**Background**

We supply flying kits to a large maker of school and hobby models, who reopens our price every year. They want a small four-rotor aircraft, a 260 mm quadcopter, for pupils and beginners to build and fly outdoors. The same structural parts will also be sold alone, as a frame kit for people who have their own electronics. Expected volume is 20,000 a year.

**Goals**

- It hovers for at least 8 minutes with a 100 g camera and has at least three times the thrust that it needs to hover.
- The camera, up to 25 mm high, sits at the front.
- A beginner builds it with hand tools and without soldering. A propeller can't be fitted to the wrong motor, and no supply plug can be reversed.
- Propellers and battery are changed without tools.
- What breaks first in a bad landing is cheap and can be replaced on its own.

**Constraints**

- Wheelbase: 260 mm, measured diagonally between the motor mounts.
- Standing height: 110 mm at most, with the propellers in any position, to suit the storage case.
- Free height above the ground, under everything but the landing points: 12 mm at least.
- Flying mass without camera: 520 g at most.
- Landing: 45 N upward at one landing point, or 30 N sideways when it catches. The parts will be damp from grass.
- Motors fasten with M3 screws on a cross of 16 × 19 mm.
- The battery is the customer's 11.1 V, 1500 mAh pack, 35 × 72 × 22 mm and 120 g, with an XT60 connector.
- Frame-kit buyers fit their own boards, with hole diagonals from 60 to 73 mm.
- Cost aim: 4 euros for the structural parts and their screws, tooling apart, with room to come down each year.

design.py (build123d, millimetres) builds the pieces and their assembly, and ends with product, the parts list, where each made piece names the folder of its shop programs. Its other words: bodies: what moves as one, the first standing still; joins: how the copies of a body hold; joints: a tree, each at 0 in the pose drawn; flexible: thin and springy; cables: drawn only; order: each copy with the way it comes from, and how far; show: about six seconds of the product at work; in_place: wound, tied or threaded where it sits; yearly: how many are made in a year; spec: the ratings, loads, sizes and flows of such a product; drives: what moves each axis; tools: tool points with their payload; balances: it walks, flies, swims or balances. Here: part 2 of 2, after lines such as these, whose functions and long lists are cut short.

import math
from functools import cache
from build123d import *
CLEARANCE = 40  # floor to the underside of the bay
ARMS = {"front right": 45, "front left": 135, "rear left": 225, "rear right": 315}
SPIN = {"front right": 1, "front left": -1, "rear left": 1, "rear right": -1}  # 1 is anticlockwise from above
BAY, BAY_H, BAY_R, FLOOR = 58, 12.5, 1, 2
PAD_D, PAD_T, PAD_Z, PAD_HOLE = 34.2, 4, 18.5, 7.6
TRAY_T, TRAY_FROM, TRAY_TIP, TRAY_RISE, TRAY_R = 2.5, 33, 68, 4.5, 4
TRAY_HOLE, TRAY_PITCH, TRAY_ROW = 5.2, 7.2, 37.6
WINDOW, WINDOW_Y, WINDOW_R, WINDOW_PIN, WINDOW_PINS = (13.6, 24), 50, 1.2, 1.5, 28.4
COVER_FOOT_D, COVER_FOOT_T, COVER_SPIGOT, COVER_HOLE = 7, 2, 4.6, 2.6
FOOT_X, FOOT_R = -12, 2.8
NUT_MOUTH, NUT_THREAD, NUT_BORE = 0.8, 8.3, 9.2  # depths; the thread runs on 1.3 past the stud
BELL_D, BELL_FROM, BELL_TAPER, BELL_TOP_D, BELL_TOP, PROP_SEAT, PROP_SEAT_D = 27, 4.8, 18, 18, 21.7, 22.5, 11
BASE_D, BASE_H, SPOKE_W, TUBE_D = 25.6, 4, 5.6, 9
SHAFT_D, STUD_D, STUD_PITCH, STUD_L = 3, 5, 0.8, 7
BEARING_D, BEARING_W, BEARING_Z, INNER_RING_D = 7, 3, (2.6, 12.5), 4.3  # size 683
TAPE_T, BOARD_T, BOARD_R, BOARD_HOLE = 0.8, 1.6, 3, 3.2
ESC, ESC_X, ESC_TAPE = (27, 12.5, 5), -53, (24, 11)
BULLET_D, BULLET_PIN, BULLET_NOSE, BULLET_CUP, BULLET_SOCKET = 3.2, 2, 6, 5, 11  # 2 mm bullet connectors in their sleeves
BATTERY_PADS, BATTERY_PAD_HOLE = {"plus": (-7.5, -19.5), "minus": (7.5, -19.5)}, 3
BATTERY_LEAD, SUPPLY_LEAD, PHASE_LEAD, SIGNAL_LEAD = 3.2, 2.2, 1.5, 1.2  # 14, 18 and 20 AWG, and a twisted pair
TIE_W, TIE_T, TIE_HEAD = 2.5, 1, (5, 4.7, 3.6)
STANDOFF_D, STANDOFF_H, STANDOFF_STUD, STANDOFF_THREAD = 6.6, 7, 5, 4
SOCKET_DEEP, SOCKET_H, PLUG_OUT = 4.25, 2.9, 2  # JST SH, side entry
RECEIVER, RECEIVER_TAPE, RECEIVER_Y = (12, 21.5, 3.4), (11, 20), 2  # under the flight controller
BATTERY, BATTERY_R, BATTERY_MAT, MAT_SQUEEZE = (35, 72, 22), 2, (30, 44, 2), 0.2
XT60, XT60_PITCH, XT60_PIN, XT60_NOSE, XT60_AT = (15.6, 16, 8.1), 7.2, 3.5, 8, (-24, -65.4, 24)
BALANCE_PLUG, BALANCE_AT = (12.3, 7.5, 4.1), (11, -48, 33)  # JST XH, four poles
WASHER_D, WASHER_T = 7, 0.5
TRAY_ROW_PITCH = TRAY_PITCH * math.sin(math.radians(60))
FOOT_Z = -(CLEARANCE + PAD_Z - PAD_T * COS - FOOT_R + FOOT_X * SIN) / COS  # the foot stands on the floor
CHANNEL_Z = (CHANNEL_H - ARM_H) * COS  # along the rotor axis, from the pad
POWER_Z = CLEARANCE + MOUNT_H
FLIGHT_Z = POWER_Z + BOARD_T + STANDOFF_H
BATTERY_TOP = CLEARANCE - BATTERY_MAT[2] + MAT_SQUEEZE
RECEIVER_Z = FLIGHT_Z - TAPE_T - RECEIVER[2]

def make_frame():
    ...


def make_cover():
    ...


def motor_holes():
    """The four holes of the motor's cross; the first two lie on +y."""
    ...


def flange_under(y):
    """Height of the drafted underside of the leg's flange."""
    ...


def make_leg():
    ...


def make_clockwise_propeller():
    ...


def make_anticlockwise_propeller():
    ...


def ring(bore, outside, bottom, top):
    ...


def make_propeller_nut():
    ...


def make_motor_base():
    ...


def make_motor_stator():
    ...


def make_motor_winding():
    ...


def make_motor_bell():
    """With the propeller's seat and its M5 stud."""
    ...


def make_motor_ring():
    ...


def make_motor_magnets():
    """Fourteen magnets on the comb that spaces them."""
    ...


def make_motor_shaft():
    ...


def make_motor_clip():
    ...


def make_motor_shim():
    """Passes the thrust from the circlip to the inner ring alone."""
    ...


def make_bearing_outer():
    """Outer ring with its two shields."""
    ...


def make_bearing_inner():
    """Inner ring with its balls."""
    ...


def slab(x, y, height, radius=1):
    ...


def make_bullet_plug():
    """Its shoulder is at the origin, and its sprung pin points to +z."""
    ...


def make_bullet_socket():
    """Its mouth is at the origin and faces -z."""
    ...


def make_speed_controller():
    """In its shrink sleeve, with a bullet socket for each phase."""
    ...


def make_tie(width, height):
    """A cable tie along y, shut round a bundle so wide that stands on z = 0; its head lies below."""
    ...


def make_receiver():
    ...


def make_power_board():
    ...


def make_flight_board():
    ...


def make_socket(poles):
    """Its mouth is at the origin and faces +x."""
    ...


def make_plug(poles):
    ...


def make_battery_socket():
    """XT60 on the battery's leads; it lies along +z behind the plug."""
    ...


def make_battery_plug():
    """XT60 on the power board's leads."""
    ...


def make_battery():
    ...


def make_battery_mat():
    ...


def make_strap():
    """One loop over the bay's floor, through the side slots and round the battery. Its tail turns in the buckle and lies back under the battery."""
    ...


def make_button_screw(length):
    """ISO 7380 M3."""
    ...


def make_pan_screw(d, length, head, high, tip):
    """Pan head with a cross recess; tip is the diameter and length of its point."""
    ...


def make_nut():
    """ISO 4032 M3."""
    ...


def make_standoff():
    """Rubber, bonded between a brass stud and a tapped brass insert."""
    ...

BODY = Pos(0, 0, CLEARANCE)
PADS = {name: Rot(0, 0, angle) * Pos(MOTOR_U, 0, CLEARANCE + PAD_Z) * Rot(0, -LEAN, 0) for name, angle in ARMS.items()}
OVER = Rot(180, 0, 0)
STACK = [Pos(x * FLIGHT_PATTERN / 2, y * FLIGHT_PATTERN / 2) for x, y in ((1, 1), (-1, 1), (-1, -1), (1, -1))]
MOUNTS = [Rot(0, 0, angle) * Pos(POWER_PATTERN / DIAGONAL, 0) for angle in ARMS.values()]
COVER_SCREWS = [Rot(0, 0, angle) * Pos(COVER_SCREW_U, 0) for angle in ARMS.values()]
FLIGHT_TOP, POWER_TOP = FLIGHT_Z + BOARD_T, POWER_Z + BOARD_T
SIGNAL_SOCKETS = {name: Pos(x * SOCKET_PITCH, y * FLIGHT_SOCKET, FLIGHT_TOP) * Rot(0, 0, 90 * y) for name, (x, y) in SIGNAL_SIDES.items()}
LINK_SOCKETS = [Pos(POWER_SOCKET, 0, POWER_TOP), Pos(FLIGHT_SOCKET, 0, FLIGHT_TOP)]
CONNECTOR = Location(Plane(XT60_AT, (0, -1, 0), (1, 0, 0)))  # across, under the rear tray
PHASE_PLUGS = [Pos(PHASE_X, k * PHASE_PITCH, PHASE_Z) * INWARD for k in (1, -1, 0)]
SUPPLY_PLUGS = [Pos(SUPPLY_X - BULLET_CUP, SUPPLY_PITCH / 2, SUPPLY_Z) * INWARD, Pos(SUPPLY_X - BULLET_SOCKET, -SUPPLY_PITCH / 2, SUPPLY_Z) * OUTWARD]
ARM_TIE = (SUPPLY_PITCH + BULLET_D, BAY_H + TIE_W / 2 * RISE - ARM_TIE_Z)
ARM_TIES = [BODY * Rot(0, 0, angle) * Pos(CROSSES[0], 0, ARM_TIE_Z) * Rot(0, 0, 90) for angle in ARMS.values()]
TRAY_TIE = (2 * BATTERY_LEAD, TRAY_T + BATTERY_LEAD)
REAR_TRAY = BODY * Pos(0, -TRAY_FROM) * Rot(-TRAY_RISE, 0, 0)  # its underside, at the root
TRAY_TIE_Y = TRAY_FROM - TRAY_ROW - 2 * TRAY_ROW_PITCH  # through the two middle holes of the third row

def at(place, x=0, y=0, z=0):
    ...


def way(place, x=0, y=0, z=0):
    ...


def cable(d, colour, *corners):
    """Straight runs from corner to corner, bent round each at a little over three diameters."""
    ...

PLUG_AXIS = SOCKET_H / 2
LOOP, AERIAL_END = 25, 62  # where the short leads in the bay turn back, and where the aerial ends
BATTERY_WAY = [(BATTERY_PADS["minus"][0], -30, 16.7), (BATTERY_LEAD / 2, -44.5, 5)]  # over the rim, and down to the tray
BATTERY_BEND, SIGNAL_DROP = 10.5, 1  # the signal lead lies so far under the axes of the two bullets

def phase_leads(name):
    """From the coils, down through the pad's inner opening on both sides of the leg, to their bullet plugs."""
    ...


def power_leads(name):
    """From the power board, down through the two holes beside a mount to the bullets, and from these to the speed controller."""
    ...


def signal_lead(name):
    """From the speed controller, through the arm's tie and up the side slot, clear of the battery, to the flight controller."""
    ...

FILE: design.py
def battery_leads():
    """The power board's pair leaves by the cover's open end, is tied to the rear tray and turns under it to the plug. The battery's own leads."""
    x, y, z = XT60_AT
    bend, back, rear = BATTERY_BEND, x + 2 * XT60[1] - XT60_NOSE, -BATTERY[1] / 2
    leads = []
    for colour, side, wider, pad in zip(("red", "black"), (-1, 1), (0, XT60_PITCH / 2), BATTERY_PADS.values()):
        pole, lane = y - side * XT60_PITCH / 2, back + bend + wider
        turn = at(REAR_TRAY, side * BATTERY_LEAD / 2, TRAY_TIE_Y - TIE_W / 2 - bend - wider, TRAY_T + BATTERY_LEAD / 2)
        leads += [cable(BATTERY_LEAD, colour, (*pad, POWER_TOP + BATTERY_LEAD / 4), *[at(BODY, side * a, b, c) for a, b, c in BATTERY_WAY], turn, (x - bend, pole, turn.Z + 0.5), (x - bend, pole, z), (x, pole, z)),
                  cable(BATTERY_LEAD, colour, (lane, rear, z), (lane, pole, z), (back, pole, z))]
    return [*leads, cable(2.6, "black", (BALANCE_AT[0], rear, BALANCE_AT[2]), (BALANCE_AT[0], BALANCE_AT[1] + BALANCE_PLUG[1] / 2, BALANCE_AT[2]))]


def bay_leads():
    """The receiver's three cores and its aerial, and the five cores from the power board to the flight controller."""
    z, front, back = RECEIVER_Z + RECEIVER[2] / 2, RECEIVER_Y + RECEIVER[1] / 2, RECEIVER_Y - RECEIVER[1] / 2
    plug_end = at(SIGNAL_SOCKETS["receiver"], PLUG_OUT, 0, PLUG_AXIS)
    low, high = (at(socket, PLUG_OUT, 0, PLUG_AXIS) for socket in LINK_SOCKETS)
    radio = [cable(0.8, colour, (x, front, z), (x, LOOP, z), (x, LOOP, plug_end.Z), plug_end + (x, 0, 0)) for x, colour in ((1, "white"), (0, "red"), (-1, "black"))]
    link = [cable(0.8, colour, low + (0, y, 0), (LOOP, y, low.Z), (LOOP, y, high.Z), high + (0, y, 0)) for y, colour in enumerate(("red", "black", "yellow", "white", "blue"), -2)]
    hole_x, hole_y = 2 * TRAY_PITCH, -TRAY_ROW - TRAY_ROW_PITCH  # the aerial goes over the rim and down through the rear tray
    aerial = cable(0.8, "black", (0, back, z), (0, back - 2, z), (hole_x, -LOOP, z), (hole_x, hole_y, z), (hole_x, hole_y, CLEARANCE), (hole_x, -AERIAL_END, CLEARANCE + 1.5))
    return [*radio, *link, aerial]


if __name__ == "__main__":
    pads = list(PADS.values())
    anticlockwise, clockwise = ([pad for name, pad in PADS.items() if SPIN[name] == spin] for spin in (1, -1))
    leg, nut, base, stator, winding = make_leg(), make_propeller_nut(), make_motor_base(), make_motor_stator(), make_motor_winding()
    bell, flux_ring, magnets, shaft, clip = make_motor_bell(), make_motor_ring(), make_motor_magnets(), make_motor_shaft(), make_motor_clip()
    shim, bullet_plug, bullet_socket, arm_tie = make_motor_shim(), make_bullet_plug(), make_bullet_socket(), make_tie(*ARM_TIE)
    outer_ring, inner_ring, controller, tape = make_bearing_outer(), make_bearing_inner(), make_speed_controller(), slab(*ESC_TAPE, TAPE_T)
    motor_screw, stack_screw, washer = make_button_screw(10), make_button_screw(5), ring(BOARD_HOLE, WASHER_D, 0, WASHER_T)
    board_screw, cover_screw = make_pan_screw(2.9, 8, 5.5, 2.4, (0.6, 2.3)), make_pan_screw(2.2, 8, 4.2, 1.8, (0.4, 1.8))
    standoff, stack_nut = make_standoff(), make_nut()
    signal_socket, signal_plug, link_socket, link_plug = make_socket(3), make_plug(3), make_socket(5), make_plug(5)
    assembly = Compound(children=[
        BODY * make_frame(),  # Frame-1
        BODY * Pos(0, 0, BAY_H) * make_cover(),  # Cover-1
        *[place * Pos(0, 0, CLEARANCE + BAY_H + COVER_FOOT_T) * cover_screw for place in COVER_SCREWS],  # Cover screw
        *[pad * Pos(0, 0, -PAD_T) * leg for pad in pads],  # Leg
        *[pad * Pos(x, y, -PAD_T + flange_under(y)) * OVER * motor_screw for pad in pads for x, y in motor_holes()],  # Motor screw
        *[pad * base for pad in pads],  # Motor base
        *[pad * stator for pad in pads],  # Motor stator
        *[pad * winding for pad in pads],  # Motor winding
        *[pad * Pos(0, 0, z) * outer_ring for pad in pads for z in BEARING_Z],  # Motor bearing outer ring
        *[pad * Pos(0, 0, z) * inner_ring for pad in pads for z in BEARING_Z],  # Motor bearing inner ring
        *[pad * shaft for pad in pads],  # Motor shaft
        *[pad * clip for pad in pads],  # Motor circlip
        *[pad * shim for pad in pads],  # Motor shim
        *[pad * bell for pad in anticlockwise],  # Motor bell
        *[pad * bell for pad in clockwise],  # Left-hand motor bell
        *[pad * flux_ring for pad in pads],  # Motor flux ring
        *[pad * magnets for pad in pads],  # Motor magnets
        *[pad * Pos(0, 0, PROP_SEAT) * make_anticlockwise_propeller() for pad in anticlockwise],  # Anticlockwise propeller
        *[pad * Pos(0, 0, PROP_SEAT) * make_clockwise_propeller() for pad in clockwise],  # Clockwise propeller
        *[pad * Pos(0, 0, PROP_SEAT) * nut for pad in anticlockwise],  # Propeller nut
        *[pad * Pos(0, 0, PROP_SEAT) * nut for pad in clockwise],  # Left-hand propeller nut
        *[pad * Pos(ESC_X, 0, CHANNEL_Z - TAPE_T) * tape for pad in pads],  # Speed controller tape
        *[pad * Pos(ESC_X, 0, CHANNEL_Z - TAPE_T) * controller for pad in pads],  # Speed controller
        *[pad * place * bullet_plug for pad in pads for place in PHASE_PLUGS],  # Phase plug
        *[pad * place * bullet_plug for pad in pads for place in SUPPLY_PLUGS],  # Supply plug
        *[pad * place * bullet_socket for pad in pads for place in SUPPLY_PLUGS],  # Supply socket
        *[place * arm_tie for place in ARM_TIES],  # Arm tie
        REAR_TRAY * Pos(0, TRAY_TIE_Y) * make_tie(*TRAY_TIE),  # Tray tie-1
        Pos(0, RECEIVER_Y, FLIGHT_Z - TAPE_T) * slab(*RECEIVER_TAPE, TAPE_T),  # Receiver tape-1
        Pos(0, RECEIVER_Y, RECEIVER_Z) * make_receiver(),  # Receiver-1
        Pos(0, 0, POWER_Z) * make_power_board(),  # Power board-1
        *[place * Pos(0, 0, POWER_TOP) * washer for place in MOUNTS],  # Washer
        *[place * Pos(0, 0, POWER_TOP + WASHER_T) * board_screw for place in MOUNTS],  # Board screw
        *[place * Pos(0, 0, POWER_TOP) * standoff for place in STACK],  # Standoff
        *[place * Pos(0, 0, POWER_Z) * OVER * stack_nut for place in STACK],  # Standoff nut
        Pos(0, 0, FLIGHT_Z) * make_flight_board(),  # Flight controller-1
        *[place * Pos(0, 0, FLIGHT_TOP) * stack_screw for place in STACK],  # Stack screw
        *[place * signal_socket for place in SIGNAL_SOCKETS.values()],  # Signal socket
        *[place * signal_plug for place in SIGNAL_SOCKETS.values()],  # Signal plug
        *[place * link_socket for place in LINK_SOCKETS],  # Link socket
        *[place * link_plug for place in LINK_SOCKETS],  # Link plug
        Pos(0, 0, CLEARANCE - BATTERY_MAT[2]) * make_battery_mat(),  # Battery mat-1
        Pos(0, 0, BATTERY_TOP) * make_battery(),  # Battery-1
        BODY * make_strap(),  # Battery strap-1
        CONNECTOR * make_battery_plug(),  # Battery plug-1
        CONNECTOR * make_battery_socket(),  # Battery socket-1
        Pos(*BALANCE_AT) * Pos(0, 0, -BALANCE_PLUG[2] / 2) * slab(*BALANCE_PLUG, 0.5),  # Balance plug-1
    ])


def copies(name, count):
    return [f"{name}-{n}" for n in range(1, count + 1)]


def pair(name, n):
    """The two copies that belong to arm n."""
    return [f"{name}-{2 * n - 1}", f"{name}-{2 * n}"]


def handed(piece, n):
    """Arm n's copy of a piece that is threaded against its rotor's turning: left-hand where that is clockwise."""
    return f"{piece if list(SPIN.values())[n - 1] > 0 else 'Left-hand ' + piece.lower()}-{(n + 1) // 2}"


def rotor_parts(n):
    return [handed("Motor bell", n)] + [f"Motor {part}-{n}" for part in ("shaft", "circlip", "shim", "flux ring", "magnets")] + pair("Motor bearing inner ring", n)


def stator_parts(n):
    return [f"Motor {part}-{n}" for part in ("base", "stator", "winding")] + pair("Motor bearing outer ring", n)


def thread(male, d, pitch, start, end, x=0, y=0):
    return {"male": male, "d": d, "pitch": pitch, "from": [x, y, start], "to": [x, y, end]}


def motor_part(material, finish, grams, *threads):
    return {"bought": "brushless outrunner motor 2206, 2300 KV, 11.1 V 16 A, N42SH magnets, shaft M5, in right- and left-hand pairs", "material": material, "finish": finish, "grams": grams, "threads": list(threads)}


def put(names, direction, travel):
    return {"put": names, "from": direction, "travel": travel}


NUMBERED = list(enumerate(ARMS, 1))
PROPELLERS = {name: f"{'Anticlockwise' if SPIN[name] > 0 else 'Clockwise'} propeller-{(n + 1) // 2}" for n, name in NUMBERED}
STUD, NUT = thread(True, STUD_D, STUD_PITCH, PROP_SEAT, PROP_SEAT + STUD_L), thread(False, STUD_D, STUD_PITCH, NUT_MOUTH, NUT_THREAD)
ABOVE, BELOW = [0, 0, 1], [0, 0, -1]
NYLON = "#38383a plastic"
TORQUE_PER_AMP = 60 / (2 * math.pi * 2300)  # N m, at 2300 rpm a volt
VOLTS, RATED_AMPS, PEAK_AMPS, TOP_RPM = 11.1, 12, 16, 19000
THRUST, LANDING, KNOCK = 6.6, 45, 30  # N: a rotor on a full battery, a leg in a hard landing, a foot caught from the side


def turns(*counts):
    """Each rotor so many turns from the start, its own way round."""
    return {f"{name} rotor": 360 * SPIN[name] * count for name, count in zip(ARMS, counts)}


product = {
    "name": "260 mm quadcopter on a one-piece nylon frame",
    "yearly": 20000,
    "pieces": {
        "Frame": {"folder": "frame", "material": "PA6-GF30", "finish": NYLON},
        "Cover": {"folder": "cover", "material": "PA6-GF30", "finish": NYLON},
        "Leg": {"folder": "leg", "material": "PA6-GF30", "finish": NYLON},
        "Clockwise propeller": {"folder": "clockwise_propeller", "material": "PA6-GF30", "finish": "#e4e4e0 plastic"},
        "Anticlockwise propeller": {"folder": "anticlockwise_propeller", "material": "PA6-GF30", "finish": "#e4e4e0 plastic"},
        "Power board": {"folder": "power_board", "material": "FR4", "finish": "black plastic"},
        "Flight controller": {"folder": "flight_controller", "material": "FR4", "finish": "black plastic"},
        "Battery mat": {"folder": "battery_mat", "material": "rubber", "finish": "black rubber"},
        "Motor base": motor_part("aluminium", "black anodised", 3.4, *[thread(False, 3, 0.5, 0, BASE_H, x, y) for x, y in motor_holes()]),
        "Motor stator": motor_part("electrical steel", "steel", 7.4),
        "Motor winding": motor_part("copper", "copper", 4.6),
        "Motor bearing outer ring": motor_part("steel", "steel", 0.3),
        "Motor bearing inner ring": motor_part("steel", "steel", 0.2),
        "Motor shaft": motor_part("steel", "steel", 1.2),
        "Motor circlip": motor_part("spring steel", "blackened steel", 0.1),
        "Motor shim": motor_part("steel", "steel", 0.02),
        "Motor bell": motor_part("aluminium", "black anodised", 3.1, STUD),
        "Left-hand motor bell": motor_part("aluminium", "black anodised", 3.1, {**STUD, "left": True}),
        "Motor flux ring": motor_part("steel", "blackened steel", 6),
        "Motor magnets": motor_part("neodymium", "nickel", 4.3),
        # The air's drag tightens each propeller on its stud, and one of the wrong hand doesn't screw on. Spun on by hand to 0.4 N m, six times the braking torque.
        "Propeller nut": {"bought": "closed knurled moulding insert M5 x 10", "material": "brass", "finish": "brass", "grams": 1.5, "threads": [NUT]},
        "Left-hand propeller nut": {"bought": "closed knurled moulding insert M5 left-hand x 10", "material": "brass", "finish": "brass", "grams": 1.5, "threads": [{**NUT, "left": True}]},
        # The M3 screws and nuts go in with thread locker, which "joins" leaves out
        "Motor screw": {"bought": "ISO7380 M3x10", "finish": "blackened steel"},  # 0.15 N m: 250 N, which is 15 MPa on the nylon under the head
        "Cover screw": {"bought": "TAPPING 2.2x8", "finish": "blackened steel"},
        "Board screw": {"bought": "TAPPING 2.9x8", "finish": "blackened steel"},
        "Washer": {"bought": "NYLON M3"},
        "Stack screw": {"bought": "ISO7380 M3x5", "finish": "blackened steel"},
        "Standoff": {"bought": "anti-vibration standoff M3, 6.6 x 7, stud 5 and tapped hole", "material": "brass", "finish": "black rubber", "grams": 0.9,  # rubber between two brass ends
                     "threads": [thread(True, 3, 0.5, 0, -STANDOFF_STUD), thread(False, 3, 0.5, STANDOFF_H, STANDOFF_H - STANDOFF_THREAD)]},
        "Standoff nut": {"bought": "ISO4032 M3"},
        "Speed controller": {"bought": "brushless speed controller 20 A, 7.4 to 16.8 V, sleeved, with three 2 mm bullet sockets", "material": "FR4", "finish": "black plastic", "grams": 7},
        **{name: {"bought": "2 mm gold bullet plug, sleeved, 20 A", "material": "brass", "finish": "black plastic", "grams": 0.3} for name in ("Phase plug", "Supply plug")},
        "Supply socket": {"bought": "2 mm gold bullet socket, sleeved, 20 A", "material": "brass", "finish": "black plastic", "grams": 0.3},
        **{name: {"bought": "cable tie 2.5 x 100, nylon, 80 N", "material": "pa66", "finish": "black plastic", "grams": 0.2, "flexible": True} for name in ("Arm tie", "Tray tie")},
        "Speed controller tape": {"bought": "double-sided acrylic foam tape pad 24 x 11", "material": "foam", "finish": "dark grey foam", "grams": 0.2},
        "Receiver": {"bought": "2.4 GHz serial radio receiver 5 V 30 mA, with wire aerial", "material": "FR4", "finish": "black plastic", "grams": 1.6},
        "Receiver tape": {"bought": "double-sided acrylic foam tape pad 20 x 11", "material": "foam", "finish": "dark grey foam", "grams": 0.2},
        "Signal socket": {"bought": "JST SH board socket SM03B-SRSS-TB, 3 poles, 1 A", "material": "PA6", "finish": "ivory plastic", "grams": 0.1},
        "Signal plug": {"bought": "JST SH plug SHR-03V, 3 poles, 1 A", "material": "PA6", "finish": "white plastic", "grams": 0.05},
        "Link socket": {"bought": "JST SH board socket SM05B-SRSS-TB, 5 poles, 1 A", "material": "PA6", "finish": "ivory plastic", "grams": 0.1},
        "Link plug": {"bought": "JST SH plug SHR-05V, 5 poles, 1 A", "material": "PA6", "finish": "white plastic", "grams": 0.05},
        "Battery": {"bought": "lithium polymer flight pack 3S 11.1 V 1500 mAh 45C", "material": "pouch cells", "finish": "light grey plastic", "grams": 120},
        "Battery socket": {"bought": "XT60 cable socket, 60 A", "material": "PA6", "finish": "yellow plastic", "grams": 3.5},
        "Battery plug": {"bought": "XT60 cable plug, 60 A", "material": "PA6", "finish": "yellow plastic", "grams": 3.5},
        "Balance plug": {"bought": "JST XH cable plug, 4 poles", "material": "PA6", "finish": "white plastic", "grams": 0.4},
        "Battery strap": {"bought": "rubber-faced hook-and-loop battery strap 16 x 200, with buckle", "material": "fabric", "finish": "black fabric", "grams": 4},
    },
    "bodies": {"frame": ["Frame-1"], **{f"{name} rotor": [*rotor_parts(n), PROPELLERS[name], handed("Propeller nut", n)] for n, name in NUMBERED}},
    "joins": [
        *[[PROPELLERS[name], handed("Propeller nut", n), "overmould"] for n, name in NUMBERED],
        *[[f"Speed controller tape-{n}", other, "glue"] for n, _ in NUMBERED for other in ("Frame-1", f"Speed controller-{n}")],
        ["Receiver tape-1", "Flight controller-1", "glue"], ["Receiver tape-1", "Receiver-1", "glue"], ["Battery mat-1", "Frame-1", "glue"],
        *[[socket, "Flight controller-1", "solder"] for socket in [*copies("Signal socket", 5), "Link socket-2"]], ["Link socket-1", "Power board-1", "solder"],
        *[[f"{kind} plug-{n}", f"{kind} socket-{n}", "press"] for kind, count in (("Signal", 5), ("Link", 2), ("Supply", 8), ("Battery", 1)) for n in range(1, count + 1)],
        *[[phase, f"Speed controller-{n}", "press"] for n, _ in NUMBERED for phase in copies("Phase plug", 3 * n)[-3:]],
        *[[f"Arm tie-{n}", other, "tie"] for n, _ in NUMBERED for other in ("Frame-1", *pair("Supply socket", n))], ["Tray tie-1", "Frame-1", "tie"],
        ["Battery strap-1", "Frame-1", "tie"], ["Battery strap-1", "Battery-1", "tie"],
    ],
    "joints": [{"name": f"{name} rotor", "type": "hinge", "on": "frame", "moves": f"{name} rotor", "at": list(pad.position), "axis": way(pad, z=1)} for name, pad in PADS.items()],
    "drives": [{"joint": f"{name} rotor", "by": [f"Motor stator-{n}", f"Motor magnets-{n}"], "rated": round(RATED_AMPS * TORQUE_PER_AMP, 3), "peak": round(PEAK_AMPS * TORQUE_PER_AMP, 3), "speed": TOP_RPM * 6, "brake": False} for n, name in NUMBERED],
    # A camera on the front tray, 27 mm high at most: the front rotors' tips pass 32 above it.
    "tools": [{"on": "Frame-1", "at": [0, WINDOW_Y, CLEARANCE + TRAY_T + 1.3], "payload_kg": 0.1}],
    "balances": True,
    # Rails
    #   11.1 V: the battery (67 A), by XT60 (30 A steady, 60 A in bursts) and two 14 AWG leads to the shunt on the power board; 6 A in a hover.
    #     One motor may take its 16 A peak. All four would take 66 A from a full battery, so the flight controller reads the shunt and holds their sum to 58 A.
    #   5 V: the step-down converter on the power board, behind a 1 A fuse, by the link lead to the flight controller and on to the receiver; 0.2 A.
    #     It and USB each enter the flight controller through a diode, so USB can't feed the motors' rail.
    #   3.3 V: the regulator on the flight controller (0.6 A), for processor and gyroscope; 0.06 A.
    # Each motor: three 20 AWG PTFE phase leads plug into its 20 A speed controller, which plugs into an 18 AWG pair from the power board; all bullets bear 20 A.
    #   The phases go in any order: the way of turning is set in the speed controller. It reads the rotor's position from the back EMF and brakes electrically.
    # Sensors: gyroscope and accelerometer on the flight controller; the battery's divider, the shunt's amplifier and the warning buzzer on the power board, by the link lead.
    # Cells: a flight pack has no protection board and the motors' feed no fuse, whose opening would drop the aircraft.
    #   The buzzer warns at 10.5 V, and the pack is charged off the aircraft through its balance plug.
    # Stop: disarming, or losing the radio signal, stops all four signals; pulling the XT60 cuts the drives.
    "cables": [*[lead for name in ARMS for lead in (*phase_leads(name), *power_leads(name), signal_lead(name))], *battery_leads(), *bay_leads()],
    "order": [
        put(["Frame-1"], ABOVE, 30),
        *[step for n, name in NUMBERED for up, down in [(way(PADS[name], z=1), way(PADS[name], z=-1))] for step in (
            put(stator_parts(n) + rotor_parts(n), up, 30), put([f"Leg-{n}"], down, 20), put(copies("Motor screw", 4 * n)[-4:], down, 60),
            put([f"Speed controller tape-{n}"], down, 15), put([f"Speed controller-{n}"], down, 15),
            put([f"Supply plug-{2 * n - 1}", f"Supply socket-{2 * n}"], down, 15),  # they come on the speed controller's leads
            put(copies("Phase plug", 3 * n)[-3:], way(PADS[name], x=1), BULLET_NOSE + 1))],
        {"put": ["Battery strap-1"], "in_place": "threaded"},  # after the signal leads, which come up through the same slots
        # The power board's ten leads, with their bullets and the XT60, are soldered on the bench, with the board preheated.
        {"group": "power board", "steps": [{"put": ["Power board-1"]}, put(["Link socket-1"], ABOVE, 10), put(copies("Standoff", 4), ABOVE, 15), put(copies("Standoff nut", 4), BELOW, 15)]},
        put(["@power board"], ABOVE, 30),  # its eight bullets go down through the floor's holes ahead of it, while the bay is open
        put(copies("Washer", 4), ABOVE, 15), put(copies("Board screw", 4), ABOVE, 25),
        *[put([f"Supply socket-{2 * n - 1}", f"Supply plug-{2 * n}"], way(PADS[name], x=-1), BULLET_NOSE + 1) for n, name in NUMBERED],
        put(["Battery plug-1"], [0, -1, 0], 30), {"put": [*copies("Arm tie", 4), "Tray tie-1"], "in_place": "tied"},
        {"put": ["Link plug-1"], "path": [[4, 0, 0], [0, 0, 20]]},
        {"group": "flight controller", "steps": [{"put": ["Flight controller-1"]}, put([*copies("Signal socket", 5), "Link socket-2"], ABOVE, 10),
                                                 put(["Receiver tape-1"], BELOW, 10), put(["Receiver-1"], BELOW, 10)]},
        put(["@flight controller"], ABOVE, 20), put(copies("Stack screw", 4), ABOVE, 15),
        *[put([f"Signal plug-{n}"], way(socket, x=1), 6) for n, socket in enumerate(SIGNAL_SOCKETS.values(), 1)], put(["Link plug-2"], [1, 0, 0], 6),
        put(["Cover-1"], ABOVE, 25), put(copies("Cover screw", 4), ABOVE, 25),
        put(["Battery mat-1"], BELOW, 20), put(["Battery-1"], [0, 1, 0], 60),  # into the slack strap, which is then drawn tight
        put(["Balance plug-1"], BELOW, 20), put(["Battery socket-1"], [1, 0, 0], 15),  # both come on the battery's leads, and it is plugged in only to fly
        *[step for n, name in NUMBERED for up in [way(PADS[name], z=1)] for step in (  # each propeller comes moulded over its nut
            {"group": f"{name} propeller", "steps": [{"put": [handed("Propeller nut", n)]}, put([PROPELLERS[name]], up, 15)]}, put([f"@{name} propeller"], up, 20))],
    ],
    "show": [
        {"move": turns(1, 1, 1, 1), "seconds": 1.5},
        {"move": turns(5, 5, 5, 5), "seconds": 1.5, "steady": True},
        {"move": turns(10, 8, 10, 8), "seconds": 1.5, "steady": True},
        {"move": turns(13, 11, 15, 13), "seconds": 1.5, "steady": True},
    ],
    "spec": {
        "grams": 450,
        "volts": VOLTS,
        "size": [None, None, 93],
        "loads": [
            *[{"on": f"Motor base-{n}", "newtons": THRUST, "way": way(PADS[name], z=1)} for n, name in NUMBERED],
            *[{"on": "Leg-1", "newtons": newtons, "way": direction, "at": list(at(PADS["front right"], FOOT_X, 0, FOOT_Z - PAD_T))}
              for newtons, direction in ((LANDING, ABOVE), (KNOCK, way(PADS["front right"], y=1)))],
        ],
    },
}
